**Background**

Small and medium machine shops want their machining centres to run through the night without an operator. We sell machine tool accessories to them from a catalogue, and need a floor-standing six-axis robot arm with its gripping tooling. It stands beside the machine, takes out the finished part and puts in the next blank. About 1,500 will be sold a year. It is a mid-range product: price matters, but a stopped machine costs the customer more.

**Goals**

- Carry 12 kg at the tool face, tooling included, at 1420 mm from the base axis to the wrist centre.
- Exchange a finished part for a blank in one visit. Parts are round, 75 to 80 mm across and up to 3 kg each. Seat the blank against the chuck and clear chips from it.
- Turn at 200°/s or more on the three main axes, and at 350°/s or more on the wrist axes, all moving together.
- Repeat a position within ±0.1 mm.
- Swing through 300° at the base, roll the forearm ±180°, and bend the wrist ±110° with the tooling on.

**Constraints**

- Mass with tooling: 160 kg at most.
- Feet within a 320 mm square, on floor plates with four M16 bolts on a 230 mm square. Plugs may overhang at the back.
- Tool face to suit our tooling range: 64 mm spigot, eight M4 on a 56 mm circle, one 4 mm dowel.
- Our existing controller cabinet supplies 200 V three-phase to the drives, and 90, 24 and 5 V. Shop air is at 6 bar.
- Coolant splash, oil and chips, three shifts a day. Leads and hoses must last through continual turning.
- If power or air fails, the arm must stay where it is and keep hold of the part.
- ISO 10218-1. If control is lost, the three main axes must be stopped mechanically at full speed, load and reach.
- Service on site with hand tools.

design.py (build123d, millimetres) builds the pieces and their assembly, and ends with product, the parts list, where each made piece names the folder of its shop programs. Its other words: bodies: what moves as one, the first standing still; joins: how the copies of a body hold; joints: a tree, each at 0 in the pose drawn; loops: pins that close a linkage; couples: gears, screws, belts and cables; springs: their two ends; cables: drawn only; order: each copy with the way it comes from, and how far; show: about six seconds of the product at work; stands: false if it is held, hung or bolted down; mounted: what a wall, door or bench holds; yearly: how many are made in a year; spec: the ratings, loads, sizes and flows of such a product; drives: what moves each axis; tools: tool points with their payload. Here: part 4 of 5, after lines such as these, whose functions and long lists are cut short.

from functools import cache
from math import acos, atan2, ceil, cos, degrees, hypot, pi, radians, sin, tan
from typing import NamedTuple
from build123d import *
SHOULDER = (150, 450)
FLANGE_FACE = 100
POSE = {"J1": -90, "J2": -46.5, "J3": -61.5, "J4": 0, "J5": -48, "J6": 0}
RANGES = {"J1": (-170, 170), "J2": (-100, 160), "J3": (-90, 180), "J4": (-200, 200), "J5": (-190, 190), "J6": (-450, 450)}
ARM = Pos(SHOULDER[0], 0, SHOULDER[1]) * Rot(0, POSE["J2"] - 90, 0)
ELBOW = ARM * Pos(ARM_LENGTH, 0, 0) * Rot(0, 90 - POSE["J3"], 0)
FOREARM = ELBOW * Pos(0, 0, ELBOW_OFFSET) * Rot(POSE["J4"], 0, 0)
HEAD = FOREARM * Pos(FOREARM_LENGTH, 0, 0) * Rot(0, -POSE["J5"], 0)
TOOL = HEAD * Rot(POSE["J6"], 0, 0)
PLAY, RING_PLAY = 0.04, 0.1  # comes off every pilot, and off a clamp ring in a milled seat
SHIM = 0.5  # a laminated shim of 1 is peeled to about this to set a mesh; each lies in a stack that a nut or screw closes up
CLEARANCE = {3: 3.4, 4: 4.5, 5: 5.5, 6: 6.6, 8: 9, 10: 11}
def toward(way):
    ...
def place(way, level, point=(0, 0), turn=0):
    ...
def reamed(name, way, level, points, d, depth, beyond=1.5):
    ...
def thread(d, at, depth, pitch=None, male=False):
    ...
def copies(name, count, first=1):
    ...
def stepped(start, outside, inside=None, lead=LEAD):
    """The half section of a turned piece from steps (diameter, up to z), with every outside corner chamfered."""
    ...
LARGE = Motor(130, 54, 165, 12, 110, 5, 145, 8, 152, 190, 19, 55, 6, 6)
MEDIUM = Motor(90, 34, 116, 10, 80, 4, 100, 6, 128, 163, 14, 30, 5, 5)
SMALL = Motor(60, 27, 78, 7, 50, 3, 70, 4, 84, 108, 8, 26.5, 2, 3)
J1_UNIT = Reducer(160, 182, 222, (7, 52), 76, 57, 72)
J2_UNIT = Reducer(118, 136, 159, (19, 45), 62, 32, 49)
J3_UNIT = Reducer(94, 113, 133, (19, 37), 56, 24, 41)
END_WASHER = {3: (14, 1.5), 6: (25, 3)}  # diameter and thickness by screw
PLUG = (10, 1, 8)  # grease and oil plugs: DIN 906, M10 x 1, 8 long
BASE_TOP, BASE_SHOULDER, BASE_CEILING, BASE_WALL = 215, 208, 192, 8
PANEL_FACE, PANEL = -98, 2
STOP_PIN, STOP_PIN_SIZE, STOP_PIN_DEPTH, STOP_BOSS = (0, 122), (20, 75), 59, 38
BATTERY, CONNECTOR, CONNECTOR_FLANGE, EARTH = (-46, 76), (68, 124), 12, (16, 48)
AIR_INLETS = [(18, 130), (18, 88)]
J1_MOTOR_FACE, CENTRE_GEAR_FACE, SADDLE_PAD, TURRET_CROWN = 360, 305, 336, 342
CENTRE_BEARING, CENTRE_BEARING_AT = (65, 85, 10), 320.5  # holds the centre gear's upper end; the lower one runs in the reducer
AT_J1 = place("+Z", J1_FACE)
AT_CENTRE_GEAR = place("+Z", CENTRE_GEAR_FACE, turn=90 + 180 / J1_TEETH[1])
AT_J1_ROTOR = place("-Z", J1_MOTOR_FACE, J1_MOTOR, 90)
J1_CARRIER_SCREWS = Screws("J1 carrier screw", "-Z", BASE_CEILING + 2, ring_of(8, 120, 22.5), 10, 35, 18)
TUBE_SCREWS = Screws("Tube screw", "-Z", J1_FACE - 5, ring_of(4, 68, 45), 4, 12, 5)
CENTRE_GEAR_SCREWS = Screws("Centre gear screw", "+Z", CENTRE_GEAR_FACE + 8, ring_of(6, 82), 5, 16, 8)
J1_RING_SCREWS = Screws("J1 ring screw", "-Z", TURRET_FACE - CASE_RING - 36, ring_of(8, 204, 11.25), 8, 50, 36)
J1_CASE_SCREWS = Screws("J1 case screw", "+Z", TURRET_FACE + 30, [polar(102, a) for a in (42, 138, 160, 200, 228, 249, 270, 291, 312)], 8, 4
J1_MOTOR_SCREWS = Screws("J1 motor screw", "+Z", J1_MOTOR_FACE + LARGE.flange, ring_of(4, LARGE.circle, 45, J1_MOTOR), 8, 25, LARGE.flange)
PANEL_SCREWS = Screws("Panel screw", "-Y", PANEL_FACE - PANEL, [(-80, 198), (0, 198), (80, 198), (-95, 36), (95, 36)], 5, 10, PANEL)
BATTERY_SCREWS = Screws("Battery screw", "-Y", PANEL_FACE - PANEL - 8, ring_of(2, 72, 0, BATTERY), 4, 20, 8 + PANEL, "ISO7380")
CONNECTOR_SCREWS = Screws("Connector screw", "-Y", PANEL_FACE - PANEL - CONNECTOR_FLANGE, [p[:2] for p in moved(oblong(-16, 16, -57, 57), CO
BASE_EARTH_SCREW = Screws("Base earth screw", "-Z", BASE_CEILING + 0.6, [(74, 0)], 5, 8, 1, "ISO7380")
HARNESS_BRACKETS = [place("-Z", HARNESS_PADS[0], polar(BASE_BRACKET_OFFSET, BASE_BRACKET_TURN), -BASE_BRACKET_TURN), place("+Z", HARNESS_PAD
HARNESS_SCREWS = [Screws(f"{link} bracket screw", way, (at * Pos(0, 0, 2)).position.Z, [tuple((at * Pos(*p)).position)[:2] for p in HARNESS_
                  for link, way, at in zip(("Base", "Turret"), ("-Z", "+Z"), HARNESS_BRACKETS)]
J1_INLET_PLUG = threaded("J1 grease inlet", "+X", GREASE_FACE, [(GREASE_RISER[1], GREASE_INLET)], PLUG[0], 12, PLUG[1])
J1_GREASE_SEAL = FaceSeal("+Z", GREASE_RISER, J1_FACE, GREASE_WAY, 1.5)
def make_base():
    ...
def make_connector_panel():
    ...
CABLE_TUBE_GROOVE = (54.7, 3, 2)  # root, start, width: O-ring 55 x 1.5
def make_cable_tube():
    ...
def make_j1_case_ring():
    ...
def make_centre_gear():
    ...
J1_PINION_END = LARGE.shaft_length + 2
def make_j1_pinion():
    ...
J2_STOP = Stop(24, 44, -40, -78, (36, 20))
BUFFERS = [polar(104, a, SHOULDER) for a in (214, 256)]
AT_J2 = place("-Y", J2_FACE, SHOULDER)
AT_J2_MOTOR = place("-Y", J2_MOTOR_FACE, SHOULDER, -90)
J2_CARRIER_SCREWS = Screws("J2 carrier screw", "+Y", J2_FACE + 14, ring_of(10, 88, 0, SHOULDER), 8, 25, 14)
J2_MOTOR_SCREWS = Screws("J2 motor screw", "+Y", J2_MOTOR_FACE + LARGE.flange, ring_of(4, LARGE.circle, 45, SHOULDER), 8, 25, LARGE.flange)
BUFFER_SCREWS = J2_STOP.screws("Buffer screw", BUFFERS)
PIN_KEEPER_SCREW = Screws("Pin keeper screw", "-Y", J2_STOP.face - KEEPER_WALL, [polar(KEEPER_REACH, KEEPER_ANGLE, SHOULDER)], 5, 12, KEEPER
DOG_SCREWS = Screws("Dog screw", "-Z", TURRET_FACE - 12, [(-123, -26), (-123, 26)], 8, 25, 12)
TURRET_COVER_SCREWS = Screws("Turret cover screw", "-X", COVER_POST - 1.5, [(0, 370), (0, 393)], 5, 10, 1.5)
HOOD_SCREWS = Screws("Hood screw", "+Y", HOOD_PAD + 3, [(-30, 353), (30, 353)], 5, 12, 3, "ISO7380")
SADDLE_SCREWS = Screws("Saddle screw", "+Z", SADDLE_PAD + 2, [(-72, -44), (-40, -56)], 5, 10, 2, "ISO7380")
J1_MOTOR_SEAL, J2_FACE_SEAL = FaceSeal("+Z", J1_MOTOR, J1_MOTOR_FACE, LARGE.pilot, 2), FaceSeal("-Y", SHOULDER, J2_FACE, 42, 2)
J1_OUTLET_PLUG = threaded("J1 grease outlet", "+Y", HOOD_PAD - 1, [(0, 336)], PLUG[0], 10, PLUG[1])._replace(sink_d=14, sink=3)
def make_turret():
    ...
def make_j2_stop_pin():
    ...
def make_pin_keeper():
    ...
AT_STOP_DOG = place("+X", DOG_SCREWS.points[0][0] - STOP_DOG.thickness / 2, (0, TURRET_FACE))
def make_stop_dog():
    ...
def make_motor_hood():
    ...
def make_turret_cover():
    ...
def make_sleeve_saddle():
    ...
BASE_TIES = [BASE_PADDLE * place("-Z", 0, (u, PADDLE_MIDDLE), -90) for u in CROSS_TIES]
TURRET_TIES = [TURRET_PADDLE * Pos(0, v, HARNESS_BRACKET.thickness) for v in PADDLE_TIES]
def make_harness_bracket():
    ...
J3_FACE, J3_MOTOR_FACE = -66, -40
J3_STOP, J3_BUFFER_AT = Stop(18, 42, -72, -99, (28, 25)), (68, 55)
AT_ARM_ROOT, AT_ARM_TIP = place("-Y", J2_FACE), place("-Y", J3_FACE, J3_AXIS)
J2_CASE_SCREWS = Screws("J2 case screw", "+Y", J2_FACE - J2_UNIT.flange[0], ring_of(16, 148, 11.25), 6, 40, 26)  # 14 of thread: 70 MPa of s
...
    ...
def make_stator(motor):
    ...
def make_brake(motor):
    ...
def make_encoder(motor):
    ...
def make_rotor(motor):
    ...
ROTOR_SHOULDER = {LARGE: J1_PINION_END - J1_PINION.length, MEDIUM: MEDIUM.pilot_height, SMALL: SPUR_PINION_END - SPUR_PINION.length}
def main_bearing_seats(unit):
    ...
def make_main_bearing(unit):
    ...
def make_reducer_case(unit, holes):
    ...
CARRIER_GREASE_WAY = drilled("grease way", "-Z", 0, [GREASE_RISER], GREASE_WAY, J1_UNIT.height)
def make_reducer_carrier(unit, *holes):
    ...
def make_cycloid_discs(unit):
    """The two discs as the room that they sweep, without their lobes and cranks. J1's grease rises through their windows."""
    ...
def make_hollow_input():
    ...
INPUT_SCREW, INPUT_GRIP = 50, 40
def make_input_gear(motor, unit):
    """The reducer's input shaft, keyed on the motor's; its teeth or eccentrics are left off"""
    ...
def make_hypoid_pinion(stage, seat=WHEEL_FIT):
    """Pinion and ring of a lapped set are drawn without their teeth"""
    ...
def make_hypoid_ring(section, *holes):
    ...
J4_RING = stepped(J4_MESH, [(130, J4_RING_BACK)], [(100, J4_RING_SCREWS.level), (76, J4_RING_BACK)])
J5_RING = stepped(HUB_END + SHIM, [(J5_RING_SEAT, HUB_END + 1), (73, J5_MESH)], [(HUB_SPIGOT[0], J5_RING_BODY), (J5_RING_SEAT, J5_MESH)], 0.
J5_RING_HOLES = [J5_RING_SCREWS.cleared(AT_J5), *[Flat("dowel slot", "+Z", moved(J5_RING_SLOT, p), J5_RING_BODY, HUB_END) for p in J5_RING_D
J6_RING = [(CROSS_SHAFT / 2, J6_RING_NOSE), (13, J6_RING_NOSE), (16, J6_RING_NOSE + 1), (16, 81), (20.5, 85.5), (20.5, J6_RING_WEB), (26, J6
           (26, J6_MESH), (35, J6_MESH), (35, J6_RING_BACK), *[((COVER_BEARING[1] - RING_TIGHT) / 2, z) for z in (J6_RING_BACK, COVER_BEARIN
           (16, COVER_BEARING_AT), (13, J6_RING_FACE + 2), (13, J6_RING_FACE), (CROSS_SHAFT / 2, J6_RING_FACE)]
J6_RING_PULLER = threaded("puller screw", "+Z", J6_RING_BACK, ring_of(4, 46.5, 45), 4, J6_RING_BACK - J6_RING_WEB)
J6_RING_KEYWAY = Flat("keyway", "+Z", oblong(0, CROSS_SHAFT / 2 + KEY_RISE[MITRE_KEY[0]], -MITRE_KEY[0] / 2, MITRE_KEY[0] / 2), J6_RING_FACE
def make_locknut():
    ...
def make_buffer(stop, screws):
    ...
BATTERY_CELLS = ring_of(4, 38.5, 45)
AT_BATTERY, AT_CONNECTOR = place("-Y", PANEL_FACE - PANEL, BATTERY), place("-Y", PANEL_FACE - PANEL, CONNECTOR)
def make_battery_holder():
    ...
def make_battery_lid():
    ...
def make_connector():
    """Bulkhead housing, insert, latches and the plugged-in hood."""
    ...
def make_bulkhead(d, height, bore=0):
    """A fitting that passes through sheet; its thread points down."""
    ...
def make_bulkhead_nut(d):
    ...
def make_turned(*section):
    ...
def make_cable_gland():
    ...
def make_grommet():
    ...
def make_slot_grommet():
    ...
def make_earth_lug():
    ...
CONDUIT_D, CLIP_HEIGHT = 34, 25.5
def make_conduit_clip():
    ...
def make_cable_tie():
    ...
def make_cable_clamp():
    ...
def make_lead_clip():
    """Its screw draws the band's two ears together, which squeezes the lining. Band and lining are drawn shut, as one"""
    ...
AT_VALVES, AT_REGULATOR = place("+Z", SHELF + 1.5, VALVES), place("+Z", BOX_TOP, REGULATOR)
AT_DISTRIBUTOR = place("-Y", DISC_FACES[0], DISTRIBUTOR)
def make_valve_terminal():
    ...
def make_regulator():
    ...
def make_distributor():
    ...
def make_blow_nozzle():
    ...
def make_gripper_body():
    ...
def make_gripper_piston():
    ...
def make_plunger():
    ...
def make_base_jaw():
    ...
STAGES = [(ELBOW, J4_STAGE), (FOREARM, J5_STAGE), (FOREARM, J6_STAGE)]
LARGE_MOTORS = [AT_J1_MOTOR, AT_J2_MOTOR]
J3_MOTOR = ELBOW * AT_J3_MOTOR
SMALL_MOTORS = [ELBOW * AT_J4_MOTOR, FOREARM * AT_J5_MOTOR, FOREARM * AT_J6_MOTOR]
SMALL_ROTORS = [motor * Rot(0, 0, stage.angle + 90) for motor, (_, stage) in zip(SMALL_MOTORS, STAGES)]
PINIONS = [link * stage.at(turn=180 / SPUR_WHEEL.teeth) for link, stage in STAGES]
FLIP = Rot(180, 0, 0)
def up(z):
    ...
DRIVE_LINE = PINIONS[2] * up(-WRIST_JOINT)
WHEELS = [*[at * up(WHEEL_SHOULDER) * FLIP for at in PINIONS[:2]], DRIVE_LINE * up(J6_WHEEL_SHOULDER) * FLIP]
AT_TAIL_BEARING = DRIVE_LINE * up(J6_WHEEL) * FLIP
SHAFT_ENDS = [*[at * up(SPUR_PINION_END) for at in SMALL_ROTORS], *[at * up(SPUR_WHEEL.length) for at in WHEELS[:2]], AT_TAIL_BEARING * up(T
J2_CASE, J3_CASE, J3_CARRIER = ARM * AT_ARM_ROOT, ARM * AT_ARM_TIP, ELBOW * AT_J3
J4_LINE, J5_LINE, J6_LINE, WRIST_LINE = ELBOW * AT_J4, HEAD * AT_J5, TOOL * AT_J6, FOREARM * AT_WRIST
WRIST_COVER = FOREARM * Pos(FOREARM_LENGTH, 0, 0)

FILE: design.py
PLUGS = [link * at * up(-sunk) for link, holes, sunk in ((ARM, ARM_ROOT_PLUGS, 2), (ARM, ARM_TIP_PLUG, 2), (ARM, ARM_VENT_PLUG, 3), (ELBOW, ELBOW_PLUGS, 0),
                                                         (ELBOW, ELBOW_DRAIN, 0), (Location(), J1_OUTLET_PLUG, 0), (Location(), J1_INLET_PLUG, 2)) for at in holes.places]
EARTH_LUGS = [link * screw.places(down=screw.grip)[0] for link, screw in ((Location(), BASE_EARTH_SCREW), (ARM, ARM_EARTH_SCREW))]
CONDUIT_CLIPS = [FOREARM * place("+Y", FOREARM_INNER, ARM_CLIP), HEAD * place("+Y", -CLIP_HEIGHT, turn=-HEAD_CLIP_TURN)]
AT_GLAND, AT_LEAD_CLIP = FOREARM * place("+Y", GLAND_FACE, GLAND_AT), FOREARM * place("+Y", FOREARM_INNER, LEAD_CLIP)
AT_COVER_SLOT = ELBOW * place("-X", 130, (PLATE_SIDE - 2, 50), 90)
AIR_FITTINGS = [*[(place("-Y", PANEL_FACE - PANEL, p), PANEL) for p in AIR_INLETS],
                *[(ELBOW * place("+Y", J4_COVER_SCREWS.level, p), J4_MOTOR_COVER.thickness) for p in AIR_OUTLETS]]
HOSE_FITTINGS = [ELBOW * place("+Z", BOX_TOP, p) for p in LID_FITTINGS]
AT_TOOL_SOCKET, AT_EARTH = ELBOW * place("+Y", J4_COVER_SCREWS.level, TOOL_SOCKET), place("-Y", PANEL_FACE - PANEL, EARTH)

if __name__ == "__main__":
    spur_pinion, spur_wheel, retainer, locknut = make_spur_pinion(), make_spur_wheel(), make_bearing_retainer(), make_locknut()
    buffer, gripper, base_jaw, finger, star = make_buffer(J2_STOP, BUFFER_SCREWS), make_gripper_body(), make_base_jaw(), make_finger(), make_pressure_star()
    washers = {size: make_ring(CLEARANCE[size], *sizes) for size, sizes in END_WASHER.items()}
    dowel, plunger, piston, j2_stop_pin, harness_bracket = make_ring(0, 4, 10), make_plunger(), make_gripper_piston(), make_j2_stop_pin(), make_harness_bracket()
    clinch_nut = make_turned(*stepped(-0.9, [(5.4, 0), (7.9, 2)], [(4, 2)], 0))
    standoff = make_turned(*stepped(0, [(4.2, BOARD_LEVEL - SHELF)], [(3, BOARD_LEVEL - SHELF)], 0))

    assembly = Compound(children=[
        make_base(),  # Base-1
        place("+Z", BASE_TOP - STOP_PIN_DEPTH, STOP_PIN) * make_ring(0, *STOP_PIN_SIZE),  # Stop pin-1
        make_connector_panel(),  # Connector panel-1
        *PANEL_SCREWS.on(),  # Panel screw
        AT_BATTERY * make_battery_holder(),  # Battery holder-1
        *[AT_BATTERY * Pos(*p, -41) * make_ring(0, 26.2, 50) for p in BATTERY_CELLS],  # Cell
        AT_BATTERY * make_battery_lid(),  # Battery lid-1
        *BATTERY_SCREWS.on(),  # Battery screw
        AT_CONNECTOR * make_connector(),  # Main connector-1
        *CONNECTOR_SCREWS.on(),  # Connector screw
        *[at * FLIP * clinch_nut for at in CONNECTOR_SCREWS.places(down=CONNECTOR_SCREWS.grip)],  # Connector nut
        AT_EARTH * make_bulkhead(6, 12),  # Earth stud-1
        AT_EARTH * up(-PANEL) * make_bulkhead_nut(6),  # Earth nut-1
        *[at * make_bulkhead(14, 24, 6) for at, _ in AIR_FITTINGS],  # Air fitting
        *[at * up(-wall) * make_bulkhead_nut(14) for at, wall in AIR_FITTINGS],  # Fitting nut
        *[at * make_earth_lug() for at in EARTH_LUGS],  # Earth lug
        *BASE_EARTH_SCREW.on(),  # Base earth screw
        AT_J1 * make_reducer_carrier(J1_UNIT, J1_CARRIER_SCREWS.tapped(AT_J1), TUBE_SCREWS.tapped(AT_J1), CARRIER_GREASE_WAY),  # J1 reducer carrier-1
        AT_J1 * make_reducer_case(J1_UNIT, J1_RING_SCREWS.cleared(AT_J1, sink=9)),  # J1 reducer case-1
        make_j1_case_ring(),  # J1 case ring-1
        *J1_RING_SCREWS.on(),  # J1 ring screw
        *[AT_J1 * up(z) * make_main_bearing(J1_UNIT) for z in main_bearing_seats(J1_UNIT)],  # J1 main bearing
        AT_J1 * make_hollow_input(),  # J1 reducer input-1
        AT_J1 * make_cycloid_discs(J1_UNIT),  # J1 cycloid discs-1
        AT_J1 * up(J1_UNIT.seal) * make_o_ring(179, 2),  # J1 O-ring-1
        J1_GREASE_SEAL.on(),  # J1 grease O-ring-1
        *J1_CARRIER_SCREWS.on(),  # J1 carrier screw
        AT_J1 * make_cable_tube(),  # Cable tube-1
        AT_J1 * in_groove(CABLE_TUBE_GROOVE, 55, 1.5),  # Tube O-ring-1
        *TUBE_SCREWS.on(),  # Tube screw
        AT_CENTRE_GEAR * make_centre_gear(),  # Centre gear-1
        *CENTRE_GEAR_SCREWS.on(),  # Centre gear screw
        up(CENTRE_BEARING_AT) * make_ball_race(CENTRE_BEARING, True),  # Centre bearing inner-1
        up(CENTRE_BEARING_AT) * make_ball_race(CENTRE_BEARING, False),  # Centre bearing outer-1

        make_turret(),  # Turret-1
        *J1_CASE_SCREWS.on(),  # J1 case screw
        *[at * make_lip_seal(55, 72, 8) for at in (up(TURRET_CROWN) * FLIP, ELBOW * AT_ELBOW_COVER)],  # Tube seal
        AT_STOP_DOG * make_stop_dog(),  # Stop dog-1
        *DOG_SCREWS.on(),  # Dog screw
        *[place("-Y", J2_STOP.face, p) * j2_stop_pin for p in BUFFERS],  # J2 stop pin
        *[place("-Y", J2_STOP.face, p) * buffer for p in BUFFERS],  # Shoulder buffer
        *BUFFER_SCREWS.on(),  # Buffer screw
        make_pin_keeper(),  # Pin keeper-1
        *PIN_KEEPER_SCREW.on(),  # Pin keeper screw
        *[at * make_motor_frame(LARGE) for at in LARGE_MOTORS],  # Large motor frame
        *[at * make_stator(LARGE) for at in LARGE_MOTORS],  # Large motor stator
        *[at * make_brake(LARGE) for at in LARGE_MOTORS],  # Large motor brake
        *[at * make_encoder(LARGE) for at in LARGE_MOTORS],  # Large motor encoder
        *[at * make_rotor(LARGE) for at in (AT_J1_ROTOR, AT_J2_MOTOR)],  # Large motor rotor
        AT_J1_ROTOR * up(ROTOR_SHOULDER[LARGE]) * make_j1_pinion(),  # J1 pinion-1
        AT_J1_ROTOR * up(J1_PINION_END) * washers[6],  # J1 pinion washer-1
        AT_J1_ROTOR * up(J1_PINION_END + END_WASHER[6][1]) * make_screw("ISO4762", 6, 16),  # J1 pinion screw-1
        *J1_MOTOR_SCREWS.on(),  # J1 motor screw
        J1_MOTOR_SEAL.on(),  # J1 motor O-ring-1
        *J2_MOTOR_SCREWS.on(),  # J2 motor screw
        make_motor_hood(),  # Motor hood-1
        *HOOD_SCREWS.on(),  # Hood screw
        make_turret_cover(),  # Turret cover-1
        *TURRET_COVER_SCREWS.on(),  # Turret cover screw
        make_sleeve_saddle(),  # Sleeve saddle-1
        *SADDLE_SCREWS.on(),  # Saddle screw
        *[at * harness_bracket for at in HARNESS_BRACKETS],  # Harness bracket
        *HARNESS_SCREWS[0].on(),  # Base bracket screw
        *HARNESS_SCREWS[1].on(),  # Turret bracket screw
        AT_J2 * make_reducer_carrier(J2_UNIT, J2_CARRIER_SCREWS.tapped(AT_J2)),  # J2 reducer carrier-1
        J2_CASE * make_reducer_case(J2_UNIT, J2_CASE_SCREWS.cleared(AT_ARM_ROOT)),  # J2 reducer case-1
        *[J2_CASE * up(z) * make_main_bearing(J2_UNIT) for z in main_bearing_seats(J2_UNIT)],  # J2 main bearing
        AT_J2 * make_cycloid_discs(J2_UNIT),  # J2 cycloid discs-1
        AT_J2_MOTOR * make_input_gear(LARGE, J2_UNIT),  # J2 reducer input-1
        AT_J2_MOTOR * up(LARGE.shaft_length + INPUT_GRIP) * make_screw("ISO4762", 6, INPUT_SCREW),  # J2 input screw-1
        place("-Y", J2_CARRIER_SCREWS.level, SHOULDER) * make_lip_seal(30, 42, 7),  # J2 input seal-1
        J2_CASE * up(J2_UNIT.seal) * make_o_ring(133, 2),  # J2 O-ring-1
        J2_FACE_SEAL.on(),  # J2 face O-ring-1
        *J2_CARRIER_SCREWS.on(),  # J2 carrier screw

        ARM * make_lower_arm(),  # Lower arm-1
        *J2_CASE_SCREWS.on(ARM),  # J2 case screw
        *J3_CASE_SCREWS.on(ARM),  # J3 case screw
        ARM * make_arm_cover(),  # Arm cover-1
        *ARM_COVER_SCREWS.on(ARM),  # Arm cover screw
        *[at * make_cable_tie() for at in [ARM * tie for tie in TIES] + BASE_TIES + TURRET_TIES],  # Cable tie
        *ARM_EARTH_SCREW.on(ARM),  # Arm earth screw
        *[at * make_plug(PLUG[0], PLUG[2]) for at in PLUGS],  # Lubricant plug
        J3_CARRIER * make_reducer_carrier(J3_UNIT, J3_CARRIER_SCREWS.tapped(AT_J3), reamed("dowel", "-Z", 0, [J3_DOWEL_AT], J3_DOWEL_HEAD[0] + 0.02, J3_DOWEL_HEAD[1] + 0.2)),  # J3 reducer carrier-1
        J3_CASE * make_reducer_case(J3_UNIT, J3_CASE_SCREWS.cleared(AT_ARM_TIP)),  # J3 reducer case-1
        *[J3_CASE * up(z) * make_main_bearing(J3_UNIT) for z in main_bearing_seats(J3_UNIT)],  # J3 main bearing
        J3_CARRIER * make_cycloid_discs(J3_UNIT),  # J3 cycloid discs-1
        J3_MOTOR * make_input_gear(MEDIUM, J3_UNIT),  # J3 reducer input-1
        J3_MOTOR * up(MEDIUM.shaft_length + INPUT_GRIP) * make_screw("ISO4762", 5, INPUT_SCREW),  # J3 input screw-1
        ELBOW * place("-Y", J3_WALL) * make_lip_seal(22, 32, 7),  # J3 input seal-1
        J3_CASE * up(J3_UNIT.seal) * make_o_ring(110, 2),  # J3 O-ring-1
        J3_FACE_SEAL.on(ELBOW),  # J3 face O-ring-1
        ELBOW * place("-Y", J3_FACE, J3_DOWEL_AT, J3_DOWEL_ANGLE) * make_diamond_pin(),  # J3 dowel-1
        ELBOW * place("+Y", J3_WALL) * make_j3_washer_ring(),  # J3 washer ring-1
        *J3_CARRIER_SCREWS.on(ELBOW),  # J3 carrier screw

        ELBOW * make_elbow_housing(),  # Elbow housing-1
        J3_MOTOR * make_motor_frame(MEDIUM),  # Medium motor frame-1
        J3_MOTOR * make_stator(MEDIUM),  # Medium motor stator-1
        J3_MOTOR * make_brake(MEDIUM),  # Medium motor brake-1
        J3_MOTOR * make_encoder(MEDIUM),  # Medium motor encoder-1
        J3_MOTOR * make_rotor(MEDIUM),  # Medium motor rotor-1
        *J3_MOTOR_SCREWS.on(ELBOW),  # J3 motor screw
        ELBOW * place("-Y", J3_STOP.face, J3_BUFFER_AT) * make_j3_stop_pin(),  # J3 stop pin-1

        ELBOW * place("-Y", J3_STOP.face, J3_BUFFER_AT) * make_buffer(J3_STOP, J3_BUFFER_SCREW),  # Elbow buffer-1
        *J3_BUFFER_SCREW.on(ELBOW),  # J3 buffer screw
        ELBOW * make_elbow_bracket(),  # Elbow bracket-1
        *ELBOW_BRACKET_SCREWS.on(ELBOW),  # Elbow bracket screw
        ELBOW * CLAMP_SCREW.places(down=CLAMP_SCREW.grip)[0] * make_cable_clamp(),  # Cable clamp-1
        *CLAMP_SCREW.on(ELBOW),  # Cable clamp screw
        J4_LINE * up(J4_SHOULDER) * make_roller_race(J4_BEARING, False),  # J4 bearing outer-1
        J4_LINE * up(J4_SHOULDER) * make_roller_race(J4_BEARING, True),  # J4 bearing inner-1
        J4_LINE * make_j4_nose_ring(),  # J4 nose ring-1
        J4_LINE * in_groove(NOSE_RING_GROOVE, 118, 1.5),  # J4 nose O-ring-1
        *J4_BEARING_SCREWS.on(ELBOW),  # J4 bearing screw
        J4_LINE * make_j4_hub(),  # J4 hub-1
        J4_LINE * make_j4_collar(),  # J4 collar-1
        J4_LINE * in_groove(J4_HUB_GROOVE, 53, 1.5),  # J4 bore O-ring-1
        J4_LINE * up(J4_RING_BACK) * make_j4_shim(),  # J4 shim-1
        J4_LINE * make_hypoid_ring(J4_RING, J4_RING_SCREWS.cleared(AT_J4)),  # J4 hypoid ring-1
        *J4_RING_SCREWS.on(ELBOW),  # J4 ring screw
        *J4_HUB_SCREWS.on(ELBOW),  # J4 hub screw
        J4_LINE * up(NOSE_RING_FACE) * FLIP * make_lip_seal(*NOSE_SEAL),  # J4 nose seal-1
        ELBOW * AT_ELBOW_COVER * make_elbow_cover(),  # Elbow cover-1
        ELBOW * AT_ELBOW_COVER * in_groove(ELBOW_COVER_GROOVE, 147, 2),  # J4 O-ring-1
        *ELBOW_COVER_SCREWS.on(ELBOW),  # Elbow cover screw
        ELBOW * make_j4_motor_plate(),  # J4 motor plate-1
        *J4_PLATE_SCREWS.on(ELBOW),  # J4 plate screw
        *J4_MOTOR_SCREWS.on(ELBOW),  # J4 motor screw
        *[ELBOW * place("+Z", GEAR_CASE_FACE - 4, p) * dowel for p in J4_PLATE_DOWELS],  # Dowel
        ELBOW * make_j4_motor_cover(),  # J4 motor cover-1
        *J4_COVER_SCREWS.on(ELBOW),  # J4 cover screw
        AT_COVER_SLOT * make_slot_grommet(),  # Slot grommet-1
        AT_TOOL_SOCKET * make_bulkhead(20, 30),  # Tool socket-1
        AT_TOOL_SOCKET * up(-J4_MOTOR_COVER.thickness) * make_bulkhead_nut(20),  # Socket nut-1

        ELBOW * make_valve_box(),  # Valve box-1
        *VALVE_BOX_SCREWS.on(ELBOW),  # Valve box screw
        ELBOW * make_valve_box_lid(),  # Valve box lid-1
        *LID_SCREWS[0].on(ELBOW),  # Rear lid screw
        *LID_SCREWS[1].on(ELBOW),  # Front lid screw
        *[ELBOW * at * FLIP * clinch_nut for screws in LID_SCREWS for at in screws.places(down=screws.grip)],  # Clinch nut
        *[ELBOW * at * make_grommet() for at in (place("+Z", SHELF, BOX_INLET), place("-X", BOX_ENDS[1], BOX_OUTLET))],  # Grommet
        *[at * make_bulkhead(12, 22, 4) for at in HOSE_FITTINGS],  # Hose fitting
        *[at * up(-VALVE_BOX_LID.thickness) * make_bulkhead_nut(12) for at in HOSE_FITTINGS],  # Hose fitting nut
        ELBOW * AT_VALVES * make_valve_terminal(),  # Valve terminal-1
        *VALVE_SCREWS.on(ELBOW),  # Valve screw
        ELBOW * AT_REGULATOR * make_regulator(),  # Pressure regulator-1
        *REGULATOR_SCREWS.on(ELBOW),  # Regulator screw
        *[ELBOW * place("+Z", SHELF, p) * standoff for p in BOARD_SCREWS.points],  # Standoff
        ELBOW * place("+Z", BOARD_LEVEL, BOARD_AT) * make_terminal_board(),  # Terminal board-1
        *BOARD_SCREWS.on(ELBOW),  # Board screw

        *[at * make_motor_frame(SMALL) for at in SMALL_MOTORS],  # Small motor frame
        *[at * make_stator(SMALL) for at in SMALL_MOTORS],  # Small motor stator
        *[at * make_brake(SMALL) for at in SMALL_MOTORS],  # Small motor brake
        *[at * make_encoder(SMALL) for at in SMALL_MOTORS],  # Small motor encoder
        *[at * make_rotor(SMALL) for at in SMALL_ROTORS],  # Small motor rotor
        *[at * up(ROTOR_SHOULDER[SMALL]) * spur_pinion for at in SMALL_ROTORS],  # Spur pinion
        *[at * spur_wheel for at in WHEELS],  # Spur wheel
        *[at * washers[3] for at in SHAFT_ENDS],  # End washer
        *[at * up(END_WASHER[3][1]) * make_screw("ISO4762", 3, 8) for at in SHAFT_ENDS],  # End screw
        PINIONS[0] * make_hypoid_pinion(J4_STAGE),  # J4 hypoid pinion-1
        PINIONS[1] * make_hypoid_pinion(J5_STAGE),  # J5 hypoid pinion-1
        PINIONS[2] * make_hypoid_pinion(J6_STAGE, COUPLING_FIT),  # J6 hypoid pinion-1
        *[at * up(PINION_PAIR + k * PINION_BEARING[2]) * make_ball_race(PINION_BEARING, True) for at in PINIONS for k in (0, 1)],  # Pinion bearing inner
        *[at * up(PINION_PAIR + k * PINION_BEARING[2]) * make_ball_race(PINION_BEARING, False) for at in PINIONS for k in (0, 1)],  # Pinion bearing outer
        *[at * up(PINION_PAIR - LOCKNUT[1]) * locknut for at in PINIONS],  # Locknut
        *[at * Pos(SPUR_WHEEL.bore / 2, 0, WHEEL_KEY_AT) * make_key(SPUR_WHEEL.key, WHEEL_KEY) for at in PINIONS],  # Pinion key
        *[link * stage.at(stage.needle) * make_ring(NEEDLE_BUSH[0] + PLAY, *NEEDLE_BUSH[1:]) for link, stage in STAGES],  # Needle bush
        *[link * stage.at(stage.needle - PINION_SEAL[2]) * make_ring(*PINION_SEAL) for link, stage in STAGES],  # Pinion seal
        *[at * up(PINION_SHOULDER) * make_shim("Pinion") for at in PINIONS],  # Pinion shim
        *[link * stage.at(GEAR_POCKET) * retainer for link, stage in STAGES],  # Bearing retainer

        FOREARM * make_forearm(),  # Forearm-1
        FOREARM * make_forearm_cover(),  # Forearm cover-1
        FOREARM * make_rim_gasket(),  # Rim gasket-1
        FOREARM * make_end_gasket(),  # End gasket-1
        *FOREARM_COVER_SCREWS.on(FOREARM),  # Forearm cover screw
        AT_GLAND * make_cable_gland(),  # Cable gland-1
        AT_LEAD_CLIP * make_lead_clip(),  # Lead clip-1
        *LEAD_CLIP_SCREW.on(FOREARM),  # Lead clip screw
        FOREARM * DRIVER_WAYS.places[1] * make_turned(*stepped(-8, [(DRIVER_WAYS.core + 1.2, 0)])),  # Root plug-1
        *[FOREARM * at * make_plug(6, 4) for at in COVER_TAPS.places],  # Blanking screw
        FOREARM * make_conduit_guard(),  # Conduit guard-1
        *GUARD_SCREWS[0].on(FOREARM),  # Upper guard screw
        *GUARD_SCREWS[1].on(FOREARM),  # Lower guard screw
        *[at * make_conduit_clip() for at in CONDUIT_CLIPS],  # Conduit clip
        *ARM_CLIP_SCREWS.on(FOREARM),  # Forearm clip screw
        *HEAD_CLIP_SCREWS.on(HEAD),  # Head clip screw
        *J5_MOTOR_SCREWS.on(FOREARM),  # J5 motor screw
        FOREARM * make_j6_bracket(),  # J6 bracket-1
        *J6_BRACKET_SCREWS.on(FOREARM),  # J6 bracket screw
        *J6_MOTOR_SCREWS.on(FOREARM),  # J6 motor screw
        FOREARM * make_j6_gear_cap(),  # J6 gear cap-1
        DRIVE_LINE * up(GEAR_CAP[1]) * FLIP * make_ring(*GEAR_CAP_SEAL),  # Gear cap seal-1
        *GEAR_CAP_SCREWS.on(FOREARM),  # Gear cap screw
        AT_TAIL_BEARING * make_ball_race(TAIL_BEARING, True),  # Tail bearing inner-1
        AT_TAIL_BEARING * make_ball_race(TAIL_BEARING, False),  # Tail bearing outer-1
        DRIVE_LINE * up(J6_WHEEL) * make_ring(*TAIL_SPACER),  # Tail spacer-1
        DRIVE_LINE * up(SHAFT_TAIL) * make_drive_shaft(),  # Drive shaft-1
        *[DRIVE_LINE * Pos(SPUR_WHEEL.bore / 2, 0, SHAFT_TAIL + z) * make_key(SPUR_WHEEL.key, SHAFT_KEY) for z in SHAFT_KEYS],  # Shaft key
        DRIVE_LINE * up(COUPLING[0]) * make_shaft_coupling(),  # Shaft coupling-1
        FOREARM * J6_STAGE.at() * make_lip_seal(*COUPLING_SEAL),  # Coupling seal-1

        FOREARM * make_wrist_housing(),  # Wrist housing-1
        *WRIST_SCREWS.on(FOREARM),  # Wrist screw
        *WRIST_INNER_SCREWS.on(FOREARM),  # Wrist inner screw
        *[FOREARM * place("+X", WRIST_JOINT - 4, p) * dowel for p in WRIST_DOWELS],  # Dowel
        WRIST_COVER * make_wrist_cover(),  # Wrist cover-1
        WRIST_COVER_SEAL.on(WRIST_COVER),  # Wrist cover O-ring-1
        *[WRIST_COVER * place("+Y", WRIST_COVER_FACE - 4, p) * dowel for p in COVER_DOWELS],  # Cover dowel
        WRIST_COVER * JACKING_TAP.places[0] * make_plug(6, 4),  # Blanking screw
        *WRIST_COVER_SCREWS.on(FOREARM),  # Wrist cover screw
        WRIST_COVER * WRIST_OIL_SCREW.places(down=WRIST_OIL_SCREW.grip)[0] * make_ring(*OIL_WASHER),  # Sealing washer-1
        *WRIST_OIL_SCREW.on(WRIST_COVER),  # Wrist oil screw
        *[at * make_turned(*stepped(-6, [(16, 0), (20, 3)])) for at in (WRIST_COVER * SIGHT_GLASS.places[0], ELBOW * DRUM_SIGHT_GLASS.places[0])],  # Sight glass
        WRIST_LINE * up(1 - WRIST_INNER) * make_lip_seal(*J5_SEAL),  # J5 seal-1
        WRIST_LINE * up(J5_CLAMP) * make_roller_race(J5_BEARING, False),  # J5 bearing outer-1
        J5_LINE * up(J5_CLAMP) * make_roller_race(J5_BEARING, True),  # J5 bearing inner-1
        WRIST_LINE * make_j5_clamp_ring(),  # J5 clamp ring-1
        J5_CLAMP_SEAL.on(FOREARM),  # J5 clamp O-ring-1
        *J5_CLAMP_SCREWS.on(FOREARM),  # J5 clamp screw
        J5_LINE * make_j5_hub(),  # J5 hub-1
        J5_LINE * make_hypoid_ring(J5_RING, *J5_RING_HOLES),  # J5 hypoid ring-1
        *J5_RING_SCREWS.on(HEAD),  # J5 ring screw
        *[J5_LINE * Pos(*p, HUB_END - 6) * dowel for p in J5_RING_DOWELS],  # J5 ring dowel
        J5_LINE * up(HUB_END) * make_j5_shim(),  # J5 shim-1
        J5_LINE * up(MITRE_SHOULDER) * make_shim("Mitre"),  # Mitre shim-1
        J5_LINE * up(MITRE_SEAT[1]) * make_shim("J6"),  # J6 shim-1
        J5_LINE * up(MITRE_SEAT[0]) * make_ball_race(MITRE_BEARING, True),  # Mitre bearing inner-1
        J5_LINE * up(MITRE_SEAT[0]) * make_ball_race(MITRE_BEARING, False),  # Mitre bearing outer-1
        J5_LINE * up(MITRE_SEAT[0] - CIRCLIP) * make_circlip(),  # Circlip-1
        J5_LINE * up(COVER_BEARING_AT) * make_ball_race(COVER_BEARING, True),  # Cover bearing inner-1
        J5_LINE * up(COVER_BEARING_AT) * make_ball_race(COVER_BEARING, False),  # Cover bearing outer-1
        J5_LINE * make_mitre_pinion(),  # Mitre pinion-1
        J5_LINE * Pos(CROSS_SHAFT / 2, 0, MITRE_KEY_AT) * make_key(*MITRE_KEY),  # Mitre key-1
        J5_LINE * make_hypoid_ring(J6_RING, J6_RING_KEYWAY, J6_RING_PULLER),  # J6 hypoid ring-1
        J5_LINE * up(J6_RING_FACE) * washers[6],  # J6 ring washer-1
        J5_LINE * up(J6_RING_FACE + END_WASHER[6][1]) * make_screw("ISO4762", 6, 16),  # J6 ring screw-1
        HEAD * make_wrist_head(),  # Wrist head-1
        HUB_SEAL.on(HEAD),  # J5 hub O-ring-1
        J6_LINE * in_groove(J6_CAP_GROOVE, 74, 1.5),  # J6 cap O-ring-1
        *HEAD_SCREWS.on(HEAD),  # Head screw
        HEAD * place("+Y", -HUB_FACE - 4, HEAD_DOWEL) * dowel,  # Dowel
        J6_LINE * make_mitre_wheel(),  # Mitre wheel-1
        J6_LINE * up(WHEEL_BACK) * make_shim("Mitre wheel"),  # Mitre wheel shim-1
        *[J6_LINE * holes.places[0] * up(-0.6) * make_plug(5, 6) for holes in MITRE_WHEEL_CUTS],  # Mitre set screw
        J6_LINE * up(J6_SHOULDER) * make_roller_race(J6_BEARING, False),  # J6 bearing outer-1
        J6_LINE * up(J6_SHOULDER) * make_roller_race(J6_BEARING, True),  # J6 bearing inner-1
        J6_LINE * make_tool_flange(),  # Tool flange-1
        J6_LINE * up(REAR_SEAL_AT) * make_lip_seal(*REAR_SEAL),  # J6 rear seal-1
        J6_LINE * make_j6_bearing_cap(),  # J6 bearing cap-1
        J6_LINE * up(J6_CAP_FACE) * FLIP * make_lip_seal(64, 72, 5),  # J6 seal-1
        *J6_CAP_SCREWS.on(HEAD),  # J6 cap screw

        J6_LINE * make_tool_stem(),  # Tool stem-1
        *STEM_SCREWS.on(TOOL),  # Stem screw
        J6_LINE * Pos(*FLANGE_DOWEL, FLANGE_FACE - 6) * dowel,  # Dowel
        TOOL * make_gripper_disc(),  # Gripper disc-1
        *DISC_SCREWS.on(TOOL),  # Disc screw
        *[TOOL * place("+Y", DISC_FACES[0] - 6, p) * dowel for p in DISC_DOWELS],  # Disc dowel
        TOOL * AT_RISER * make_gripper_riser(),  # Gripper riser-1
        *[TOOL * at * gripper for at in GRIPPERS],  # Gripper body
        *[TOOL * at * piston for at in GRIPPERS],  # Gripper piston
        *NEAR_GRIPPER_SCREWS.on(TOOL),  # Near gripper screw
        *FAR_GRIPPER_SCREWS.on(TOOL),  # Far gripper screw
        *[TOOL * at * base_jaw for at in JAWS],  # Base jaw
        *[TOOL * at * AT_FINGER * finger for at in JAWS],  # Finger
        *[screw for at in JAWS for screw in FINGER_SCREWS.on(TOOL * at)],  # Finger screw
        *[TOOL * at * plunger for at in GRIPPERS],  # Plunger
        *[TOOL * at * up(PLUNGER_SPRING[0]) * make_ring(8.8, 11, PLUNGER_SPRING[1] - PLUNGER_SPRING[0]) for at in GRIPPERS],  # Plunger spring
        *[TOOL * at * up(STAR_LEVEL) * star for at in GRIPPERS],  # Pressure star
        *[screw for at in GRIPPERS for screw in STAR_SCREW.on(TOOL * at)],  # Star screw
        TOOL * AT_DISTRIBUTOR * make_distributor(),  # Sensor distributor-1
        *DISTRIBUTOR_SCREWS.on(TOOL),  # Distributor screw
        TOOL * place("-Y", DISC_FACES[0], NOZZLE) * make_blow_nozzle(),  # Blow nozzle-1
    ])

# ---------------------------------------------------------------- pieces

YELLOW, GREY, BLACK = "#f2c81a paint", "#3a3d3f paint", "blackened steel"
CAST_ALLOY, BAR_ALLOY, SHEET_STEEL, GEAR_STEEL, SHAFT_STEEL = "aluminium A356", "aluminium 6061-T6", "steel DC01", "case-hardening steel 16MnCr5", "alloy steel 42CrMo4"
# The A356 castings that carry load are solution treated and aged (T6) before they are machined.
MADE = [
    ("cast iron", GREY, ["Base"]),
    ("ductile iron", YELLOW, ["Turret"]),
    (CAST_ALLOY, YELLOW, ["Lower arm", "Elbow housing", "Forearm", "Forearm cover", "Wrist housing", "Wrist cover", "Wrist head"]),
    (BAR_ALLOY, YELLOW, ["Elbow cover", "J4 nose ring", "J4 motor plate"]),
    (BAR_ALLOY, "aluminium", ["J6 bracket", "J6 gear cap"]),
    (BAR_ALLOY, "black", ["Tool stem", "Gripper disc", "Gripper riser"]),
    (SHEET_STEEL, GREY, ["Connector panel"]),
    (SHEET_STEEL, YELLOW, ["Turret cover", "Pin keeper", "Sleeve saddle", "Harness bracket", "Arm cover", "Elbow bracket", "J4 motor cover", "Valve box", "Valve box lid", "Conduit guard"]),
    ("wear steel 450 HB", BLACK, ["J3 washer ring"]),
    ("stainless steel 304", "#6b6664 steel", ["Pressure star", "J4 shim", "J5 shim"]),
    ("structural steel S355", YELLOW, ["Stop dog"]),
    ("structural steel S355", BLACK, ["J2 stop pin", "J3 stop pin"]),
    ("steel C45", BLACK, ["Cable tube", "J1 case ring", "J4 hub", "J4 collar", "Bearing retainer", "J5 clamp ring", "J6 bearing cap"]),
    (SHAFT_STEEL, BLACK, ["Finger", "Drive shaft", "Shaft coupling", "J5 hub", "Tool flange"]),
    (GEAR_STEEL, "steel", ["Centre gear", "J1 pinion", "Spur pinion", "Spur wheel", "Mitre pinion", "Mitre wheel"]),
    ("rubber NBR", "black rubber", ["Rim gasket"]),
    ("foam", "black rubber", ["End gasket"]),
    ("HDPE", "#f2c81a plastic", ["Motor hood"]),
    ("FR4", "green plastic", ["Terminal board"]),
]

SCREWS = {
    "base": [PANEL_SCREWS, BATTERY_SCREWS, CONNECTOR_SCREWS, J1_CARRIER_SCREWS, TUBE_SCREWS, BASE_EARTH_SCREW, HARNESS_SCREWS[0]],
    "J1 input": [CENTRE_GEAR_SCREWS],
    "turret": [J1_RING_SCREWS, J1_CASE_SCREWS, DOG_SCREWS, BUFFER_SCREWS, PIN_KEEPER_SCREW, J1_MOTOR_SCREWS, J2_MOTOR_SCREWS, HOOD_SCREWS, TURRET_COVER_SCREWS, SADDLE_SCREWS, J2_CARRIER_SCREWS,
               HARNESS_SCREWS[1]],
    "lower arm": [J2_CASE_SCREWS, J3_CASE_SCREWS, ARM_COVER_SCREWS, ARM_EARTH_SCREW],
    "elbow": [J3_CARRIER_SCREWS, J3_MOTOR_SCREWS, J3_BUFFER_SCREW, ELBOW_BRACKET_SCREWS, CLAMP_SCREW, J4_BEARING_SCREWS, ELBOW_COVER_SCREWS, J4_PLATE_SCREWS,
              J4_MOTOR_SCREWS, J4_COVER_SCREWS, VALVE_BOX_SCREWS, *LID_SCREWS, VALVE_SCREWS, REGULATOR_SCREWS, BOARD_SCREWS],
    "forearm": [J4_RING_SCREWS, J4_HUB_SCREWS, FOREARM_COVER_SCREWS, *GUARD_SCREWS, J5_MOTOR_SCREWS, J6_BRACKET_SCREWS,
                J6_MOTOR_SCREWS, WRIST_SCREWS, WRIST_INNER_SCREWS, WRIST_COVER_SCREWS, J5_CLAMP_SCREWS, GEAR_CAP_SCREWS, ARM_CLIP_SCREWS, LEAD_CLIP_SCREW, WRIST_OIL_SCREW],
    "wrist head": [J5_RING_SCREWS, HEAD_SCREWS, J6_CAP_SCREWS, HEAD_CLIP_SCREWS],
    "flange": [STEM_SCREWS, DISC_SCREWS, NEAR_GRIPPER_SCREWS, FAR_GRIPPER_SCREWS, DISTRIBUTOR_SCREWS],
}
MOTOR_PARTS = {"frame": (0.25, "black paint"), "stator": (0.36, "copper"), "brake": (0.17, "steel"), "encoder": (0.04, "#b5221c plastic"), "rotor": (0.18, "steel")}


def bought(name, finish=None, grams=None, threads=None, material=None):
    return {key: value for key, value in dict(bought=name, finish=finish, grams=grams, threads=threads, material=material).items() if value}


def motor_pieces(size, motor, rating, grams):
    name = f"AC servo motor {motor.side} mm 200 V {rating} with shaft seal, brake and absolute encoder"
    end = [thread(motor.end_screw, up(motor.shaft_length), 3 * motor.end_screw)]
    return {f"{size} motor {part}": bought(name, finish, round(share * grams), end if part == "rotor" else None) for part, (share, finish) in MOTOR_PARTS.items()}


def reducer_pieces(axis, name, grams, carrier, gear=None):
    return {f"{axis} reducer carrier": bought(name, "steel", round(0.42 * grams), carrier), f"{axis} reducer case": bought(name, BLACK, round(0.36 * grams)),
            f"{axis} main bearing": bought(name, "steel", round(0.03 * grams)), f"{axis} reducer input": bought(name, "steel", round(0.05 * grams), gear),
            f"{axis} cycloid discs": bought(name, "steel", round(0.11 * grams))}


def hypoid_pieces(axis):
    name = f"high-ratio hypoid reducer set {HYPOID_RATIO[axis]}:1 for {axis}, lapped pair"
    threads = [thread(3, up(PINION_TAIL) * FLIP, 9), thread(PINION_BEARING[0], up(PINION_PAIR + 1), PINION_PAIR + 1 - WHEEL_SHOULDER, LOCKNUT[2], male=True)]
    return {f"{axis} hypoid pinion": bought(name, "steel", threads=threads, material=GEAR_STEEL), f"{axis} hypoid ring": bought(name, "steel", material=GEAR_STEEL)}


def races(name, bearing, grams=None):
    return {f"{name} bearing {ring}": bought(bearing, "steel", grams and share * grams) for ring, share in (("inner", 0.35), ("outer", 0.65))}


def lip_seal(size):
    return bought(f"radial shaft seal {size} FKM", "black rubber", material="rubber FKM")


def stub(d, pitch, length=10):
    return [thread(d, Location(), length, pitch, male=True)]


O_RINGS = {"J1": "179x2", "J2": "133x2", "J3": "110x2", "J4": "147x2", "J4 nose": "118x1.5", "J4 bore": "53x1.5", "J6 cap": "74x1.5", "Tube": "55x1.5",
           **{name: f"{seal.bore}x{seal.cord}" for name, seal in {"J1 grease": J1_GREASE_SEAL, "J1 motor": J1_MOTOR_SEAL, "J2 face": J2_FACE_SEAL, "J3 face": J3_FACE_SEAL,
                                                                 "Wrist cover": WRIST_COVER_SEAL, "J5 hub": HUB_SEAL, "J5 clamp": J5_CLAMP_SEAL}.items()}}
GRIPPER_UNIT = "pneumatic three-jaw gripper cylinder size 64, double-acting with a closing spring, 6 mm stroke, 580 N at 6 bar, with sprung pressure plunger of 10 mm stroke and jaw switch"
PIECES = {
    **{name: {"folder": name.lower().replace(" ", "_"), "material": material, "finish": finish} for material, finish, names in MADE for name in names},
    **{s.name: bought(f"{s.kind} M{s.size}x{s.length}", BLACK) for sets in [*SCREWS.values(), [FINGER_SCREWS, STAR_SCREW]] for s in sets},
    **{s.name: bought(f"{s.kind} M{s.size}x{s.length} with thread lock", BLACK) for s in HARNESS_SCREWS},
    **motor_pieces("Large", LARGE, "2.5 kW 8 Nm, 4000 rpm at most,", 9600),
    **motor_pieces("Medium", MEDIUM, "1 kW 4 Nm, 5000 rpm at most,", 4600),
    **motor_pieces("Small", SMALL, "400 W 0.65 Nm, 6000 rpm at most,", 1400),
    **reducer_pieces("J1", "hollow cycloidal reducer RV-50C 32.54:1, 490 Nm", 14600, J1_CARRIER_SCREWS.threads(AT_J1) + TUBE_SCREWS.threads(AT_J1),
                     CENTRE_GEAR_SCREWS.threads(AT_J1)),
    **reducer_pieces("J2", "cycloidal reducer F4CF-DA25 89:1, 567 Nm", 5400, J2_CARRIER_SCREWS.threads(AT_J2)),
    **reducer_pieces("J3", "cycloidal reducer RV-25N 126:1, 245 Nm", 3900, J3_CARRIER_SCREWS.threads(AT_J3)),
    **{name: piece for axis in HYPOID_RATIO for name, piece in hypoid_pieces(axis).items()},
    **races("J4", "crossed roller bearing RB8016 80x120x16", 700),
    **races("J5", "crossed roller bearing RB5013 50x80x13", 270),
    **races("J6", "crossed roller bearing RA6008 60x76x8", 90),
    **races("Centre", "sealed deep groove ball bearing 6813-2RS 65x85x10", 130),
    **races("Pinion", "angular contact ball bearing 7201 B 12x32x10, for matching in pairs", 36),
    **races("Mitre", "BEARING 6004"),
    **races("Cover", "deep groove ball bearing 6904 20x37x9", 38),
    **races("Tail", "sealed deep groove ball bearing 6900-2RS 10x22x6", 10),
    "Tail spacer": bought("spacer ring 10x14x2", "steel", 1),
    "Circlip": {**bought("circlip DIN 472 42x1.75", BLACK, 5, material="spring steel"), "flexible": True},
    "Needle bush": bought("drawn cup needle bearing HK1512", "steel", 11),
    "Pinion seal": lip_seal("15x21x3"), "Coupling seal": lip_seal("17x37x7"), "Gear cap seal": lip_seal("20x26x4"),
    **{f"{name} shim": bought(f"laminated shim ring {bore}x{outside}, peeled to {SHIM}", "steel", material="stainless steel 304") for name, (bore, outside) in SHIMS.items()},
    "Locknut": bought("bearing locknut KM1 M12x1 with thread lock", "steel", 7, [thread(PINION_BEARING[0], up(LOCKNUT[1]), *LOCKNUT[1:])]),
    "Tube seal": lip_seal("55x72x8"), "J2 input seal": lip_seal("30x42x7"), "J3 input seal": lip_seal("22x32x7"),
    "J4 nose seal": lip_seal("90x110x8"), "J5 seal": lip_seal("55x63x5"), "J6 seal": lip_seal("64x72x5"), "J6 rear seal": lip_seal("52x60x5"),
    **{f"{name} O-ring": bought(f"ORING {size}") for name, size in O_RINGS.items()},
    "End washer": bought("shaft end washer 3.4x14x1.5", BLACK, 1), "End screw": bought("ISO4762 M3x8", BLACK),
    "J1 pinion washer": bought("shaft end washer 6.6x25x3", BLACK, 11), "J1 pinion screw": bought("ISO4762 M6x16", BLACK),
    "J6 ring washer": bought("shaft end washer 6.6x25x3", BLACK, 11), "J6 ring screw": bought("ISO4762 M6x16", BLACK),
    "J2 input screw": bought(f"ISO4762 M6x{INPUT_SCREW}", BLACK), "J3 input screw": bought(f"ISO4762 M5x{INPUT_SCREW}", BLACK),
    "Shaft key": bought("parallel key DIN 6885 A 3x3x12", "steel", 0.8), "Mitre key": bought("parallel key DIN 6885 A 6x6x25", "steel", 7),
    "Pinion key": bought("parallel key DIN 6885 A 3x3x16", "steel", 1.1), "Mitre set screw": bought("ISO4026 M5x6", BLACK), "Blanking screw": bought("ISO4026 M6x4", BLACK),
    **dict.fromkeys(("Dowel", "Cover dowel", "J5 ring dowel", "Disc dowel"), bought("ISO2338 4x10")),
    "J3 dowel": bought("diamond locating pin, hardened, head 8x8, shank 6 p6 x 9", "steel", 4, material=SHAFT_STEEL),
    "Stop pin": bought("parallel pin 20 m6 x 75, quenched and tempered to 32 HRC", "steel", 185, material=SHAFT_STEEL),
    **dict.fromkeys(("Clinch nut", "Connector nut"), bought("CLINCH M4")), "Standoff": bought("STANDOFF M3x10"),
    "Lubricant plug": bought("taper socket plug DIN 906 M10x1", BLACK, 3, stub(*PLUG)),
    "Sealing washer": bought("sealing ring DIN 7603 A 6x10x1", "copper", 0.4, material="copper"),
    "Root plug": bought("sealing plug for an 8 mm hole", "black rubber", material="rubber NBR"),
    "Cable gland": bought("split cable gland M25x1.5, IP66, with strain relief and an insert for four cables of 5 to 6 mm", "black plastic", 16, stub(*GLAND_THREAD)),
    "Sight glass": bought("oil sight glass M16x1.5", "#4a1c12 plastic", 6, stub(16, 1.5, 6)),
    "Shoulder buffer": bought("buffer cap 36x20 for a 24 mm pin, 90 Shore A", "black rubber", material="rubber NBR"),
    "Elbow buffer": bought("buffer cap 28x25 for an 18 mm pin, 90 Shore A", "black rubber", material="rubber NBR"),
    "Cable clamp": bought("screw-down cable holder 17 mm", "black plastic", 12),
    "Lead clip": bought(f"rubber-lined P-clip for {LEAD_CLIP_BORE} mm cable, band {LEAD_CLIP_WIDTH}", "zinc steel", 5),
    "Cable tie": {**bought("cable tie 4.8x200", "black plastic", 1, material="PA6"), "flexible": True},
    "Grommet": bought("cable grommet for a 28 mm hole", "black rubber", material="rubber EPDM"),
    "Slot grommet": bought("edge grommet strip for 2 mm sheet, 210 long", "black rubber", material="rubber EPDM"),
    "Conduit clip": bought(f"screw-down clip for {CONDUIT_D} mm corrugated conduit, ribbed", "black plastic", 9),
    "Earth lug": bought("crimp ring terminal M5 for 2.5 mm2", "brass", 2),
    "Battery holder": bought("panel battery box for four C cells, with 0.5 A resettable fuse and blocking diode", "black plastic", 70, BATTERY_SCREWS.threads(AT_BATTERY)),
    "Battery lid": bought("lid with contacts for the panel battery box", "black plastic", 25),
    "Cell": bought("alkaline cell LR14 1.5 V", "steel", 68),
    "Main connector": bought("heavy-duty rectangular connector, 500 V 40 A power and signal inserts, with hood", "#747678 paint", 520),
    "Earth stud": bought("earth terminal stud M6", "brass", 8, stub(6, 1)),
    "Earth nut": bought("brass locknut M6", "brass", 2, [thread(6, Location(), 4)]),
    "Air fitting": bought("bulkhead push-in fitting M14x1 for 6 mm tube", "nickel", 22, stub(14, 1)),
    "Fitting nut": bought("bulkhead nut M14x1", "nickel", 4, [thread(14, Location(), 4, 1)]),
    "Hose fitting": bought("bulkhead push-in fitting M12x1 for 4 mm tube", "nickel", 15, stub(12, 1)),
    "Hose fitting nut": bought("bulkhead nut M12x1", "nickel", 3, [thread(12, Location(), 4, 1)]),
    "Tool socket": bought("circular connector 24 pins 24 V 3 A, M20x1 bulkhead, with plug", "black plastic", 40, stub(20, 1)),
    "Socket nut": bought("bulkhead nut M20x1", "nickel", 6, [thread(20, Location(), 4, 1)]),
    "Valve terminal": bought("manifold with two 5/2 and one 3/2 spring-return solenoid valves 24 V 1 W", "aluminium", 320, VALVE_SCREWS.threads(AT_VALVES)),
    "Pressure regulator": bought("miniature pressure regulator 8 bar with gauge", "light grey plastic", 80, REGULATOR_SCREWS.threads(AT_REGULATOR)),
    "Gripper body": bought(GRIPPER_UNIT, "#55565a paint", 300),
    "Gripper piston": bought(GRIPPER_UNIT, "steel", 60),
    "Plunger": bought(GRIPPER_UNIT, "steel", 40, STAR_SCREW.threads()),
    "Plunger spring": bought(GRIPPER_UNIT, "steel", 2, material="spring steel"),  # wire 1.1, outside 11, free length 40, 1.7 N/mm
    "Base jaw": bought(GRIPPER_UNIT, "steel", 35, FINGER_SCREWS.threads()),
    "Sensor distributor": bought("sensor distributor box 24 V, four M8 ports", "light grey plastic", 120, DISTRIBUTOR_SCREWS.threads(AT_DISTRIBUTOR)),
    "Blow nozzle": bought("air blow nozzle M10x1 with push-in port for 4 mm tube", "steel", 45, stub(PLUG[0], PLUG[1], 8)),
}
PIECES["J6 hypoid ring"]["threads"] = [thread(J6_RING_PULLER.d, at, J6_RING_PULLER.depth) for at in J6_RING_PULLER.places]
PIECES["Bearing retainer"]["threads"] = [thread(RETAINER_THREAD[0], FLIP, RETAINER_THREADED, RETAINER_THREAD[1], male=True)]
for housing, stages in (("Elbow housing", [J4_STAGE]), ("Wrist housing", [J5_STAGE, J6_STAGE])):
    PIECES[housing]["threads"] = [thread(RETAINER_THREAD[0], stage.at(GEAR_POCKET) * FLIP, RETAINER_TAPPED, RETAINER_THREAD[1]) for stage in stages]

# ---------------------------------------------------------------- bodies and joints


def each(*names, number=1):
    return [f"{name}-{number}" for name in names]


def motor_case(size, number=1):
    return [f"{size} motor {part}-{number}" for part in MOTOR_PARTS if part != "rotor"]


def reducer_case(axis):
    return [f"{axis} reducer case-1", *copies(f"{axis} main bearing", 2)]


BODIES = {
    "base": ["Base-1"],
    "J1 input": each("J1 reducer input", "J1 cycloid discs", "Centre gear", "Centre bearing inner"),
    "J1 rotor": each("Large motor rotor", "J1 pinion", "J1 pinion washer", "J1 pinion screw"),
    "turret": [*each("Turret", "J1 O-ring", "Tube seal", "Stop dog", "Motor hood", "Turret cover", "Sleeve saddle", "J2 reducer carrier", "J2 input seal"),
               *each("J1 case ring", "Centre bearing outer", "J1 motor O-ring", "J2 face O-ring", "Pin keeper"), "Lubricant plug-8", "Harness bracket-2", *copies("Cable tie", 2, 5),
               *reducer_case("J1"), *copies("J2 stop pin", 2), *copies("Shoulder buffer", 2), *motor_case("Large"), *motor_case("Large", 2)],
    "J2 rotor": ["Large motor rotor-2", *each("J2 reducer input", "J2 cycloid discs", "J2 input screw")],
    "lower arm": [*each("Lower arm", "Arm cover", "J2 O-ring", "J3 O-ring"), *reducer_case("J2"), *reducer_case("J3"), *copies("Lubricant plug", 4), *copies("Cable tie", 2), "Earth lug-2"],
    "J3 rotor": each("Medium motor rotor", "J3 reducer input", "J3 cycloid discs", "J3 input screw"),
    "elbow": [*each("Elbow housing", "J3 reducer carrier", "J3 input seal", "Elbow buffer", "Elbow bracket", "Cable clamp", "J4 bearing outer", "J4 nose seal",
                    "Elbow cover", "J4 O-ring", "J4 motor plate", "J4 motor cover", "Tool socket", "Socket nut", "Valve box", "Valve box lid", "Valve terminal",
                    "Pressure regulator", "Terminal board", "Needle bush", "Bearing retainer", "Pinion seal", "J3 face O-ring", "Slot grommet",
                    "J3 washer ring", "J4 nose ring", "J4 nose O-ring", "J3 stop pin", "J3 dowel"),
              "Tube seal-2", "Sight glass-2", *motor_case("Medium"), *motor_case("Small"), *copies("Pinion bearing outer", 2), *copies("Dowel", 2), *copies("Lubricant plug", 3, 5),
              *copies("Air fitting", 2, 3), *copies("Fitting nut", 2, 3), *copies("Hose fitting", 3), *copies("Hose fitting nut", 3),
              *copies("Clinch nut", 4), *copies("Standoff", 4), *copies("Grommet", 2)],
    "forearm": [*each("Forearm", "Forearm cover", "Conduit guard", "J4 hub", "J4 collar", "J4 hypoid ring", "J4 bearing inner", "J6 bracket", "Tail bearing outer",
                      "Wrist housing", "Wrist cover", "Sight glass", "J5 seal", "J5 bearing outer", "J5 clamp ring", "J4 shim", "J6 gear cap", "Wrist cover O-ring", "Conduit clip"),
                *each("J4 bore O-ring", "J5 clamp O-ring", "Cover bearing inner"), *copies("Cover dowel", 2), *copies("Pinion seal", 2, 2),
                *motor_case("Small", 2), *motor_case("Small", 3), *copies("Pinion bearing outer", 4, 3), *copies("Needle bush", 2, 2), *copies("Bearing retainer", 2, 2),
                *copies("Dowel", 2, 3), *copies("Blanking screw", 3),
                *each("Sealing washer", "Rim gasket", "End gasket", "Coupling seal", "Gear cap seal", "Cable gland", "Lead clip", "Root plug")],
    "wrist head": [*each("Wrist head", "J5 hub", "J5 hypoid ring", "J5 bearing inner", "J6 bearing outer", "J6 bearing cap", "J6 seal", "J6 rear seal", "J5 shim",
                         "J5 hub O-ring", "J6 cap O-ring", "Mitre bearing outer", "Circlip"), *copies("J5 ring dowel", 2), "Dowel-5", "Conduit clip-2"],
    "J6 cross shaft": each("Mitre pinion", "Mitre key", "Mitre shim", "J6 shim", "J6 hypoid ring", "J6 ring washer", "J6 ring screw", "Mitre bearing inner", "Cover bearing outer"),
    "flange": [*each("Tool flange", "Mitre wheel", "Mitre wheel shim", "J6 bearing inner", "Tool stem", "Gripper disc", "Gripper riser", "Sensor distributor", "Blow nozzle"),
               *copies("Mitre set screw", 2), *copies("Gripper body", 2), *copies("Plunger spring", 2), *copies("Disc dowel", 2), "Dowel-6"],
    **{f"star {k}": each("Plunger", "Pressure star", "Star screw", number=k) for k in (1, 2)},
    **{f"piston {k}": [f"Gripper piston-{k}"] for k in (1, 2)},
    **{f"{axis} rotor": each("Small motor rotor", "Spur pinion", "End washer", "End screw", number=k) for k, axis in enumerate(HYPOID_RATIO, 1)},
    **{f"{axis} pinion shaft": [f"{axis} hypoid pinion-1", *each("Spur wheel", "Locknut", "Pinion shim", "Pinion key", number=k), *each("End washer", "End screw", number=k + 3),
                                *copies("Pinion bearing inner", 2, 2 * k - 1)] for k, axis in enumerate(HYPOID_RATIO, 1)},
    **{f"jaw {k}": [*each("Base jaw", "Finger", number=k), *copies("Finger screw", 2, 2 * k - 1)] for k in range(1, 7)},
}
BODIES["J6 pinion shaft"] += [*each("Drive shaft", "Shaft coupling", "Tail bearing inner", "Tail spacer"), *copies("Shaft key", 2)]
for body, sets in SCREWS.items():
    BODIES[body] += [copy for screws in sets for copy in screws.copies]

# Seals, dowels and clinch parts are drawn at their nominal size; they are sold with their interference
PRESSED = [
    ("Tube seal-1", "Turret-1"), ("Tube seal-2", "Elbow cover-1"), ("J2 input seal-1", "Turret-1"), ("J3 input seal-1", "Elbow housing-1"),
    ("J4 nose seal-1", "J4 nose ring-1"), ("J5 seal-1", "J5 clamp ring-1"), ("J6 seal-1", "J6 bearing cap-1"), ("J6 rear seal-1", "Wrist head-1"),
    ("Mitre wheel-1", "Tool flange-1"), ("J6 hypoid ring-1", "Mitre pinion-1"), ("Shaft coupling-1", "J6 hypoid pinion-1"), ("Stop pin-1", "Base-1"),
    ("Tail bearing outer-1", "J6 bracket-1"), ("Cover bearing outer-1", "J6 hypoid ring-1"), ("Centre bearing inner-1", "Centre gear-1"),
    ("Coupling seal-1", "Wrist housing-1"), ("Gear cap seal-1", "J6 gear cap-1"), ("Root plug-1", "Forearm-1"),
    ("J3 dowel-1", "Elbow housing-1"),
    *[(pin, f"{piece}-1") for name, piece in (("Cover", "Wrist housing"), ("J5 ring", "J5 hub"), ("Disc", "Tool stem")) for pin in copies(f"{name} dowel", 2)],
    *zip(copies("Needle bush", 3) + copies("Pinion seal", 3), 2 * each("Elbow housing", "Wrist housing", "Wrist housing")),
    *zip(copies("Dowel", 6), each("Elbow housing", "Elbow housing", "Wrist housing", "Wrist housing", "Wrist head", "Tool flange")),
    *[(insert, "Valve box-1") for insert in copies("Clinch nut", 4) + copies("Standoff", 4)], *[(nut, "Connector panel-1") for nut in copies("Connector nut", 4)],
]
TIED = [(tie, holder) for k, holder in enumerate(["Arm cover-1", *copies("Harness bracket", 2)]) for tie in copies("Cable tie", 2, 2 * k + 1)]


def heading(at, way="+Z"):
    return list((at * Pos(toward(way))).position - at.position)


def hinge(name, on, moves, at, way="+Z"):
    limits = {"range": [limit - POSE[name] for limit in RANGES[name]]} if name in RANGES else {}
    return {"name": name, "type": "hinge", "on": on, "moves": moves, "at": list(at.position), "axis": heading(at, way), **limits}


def shaft(body, on, at):
    return hinge(body, on, body, at)
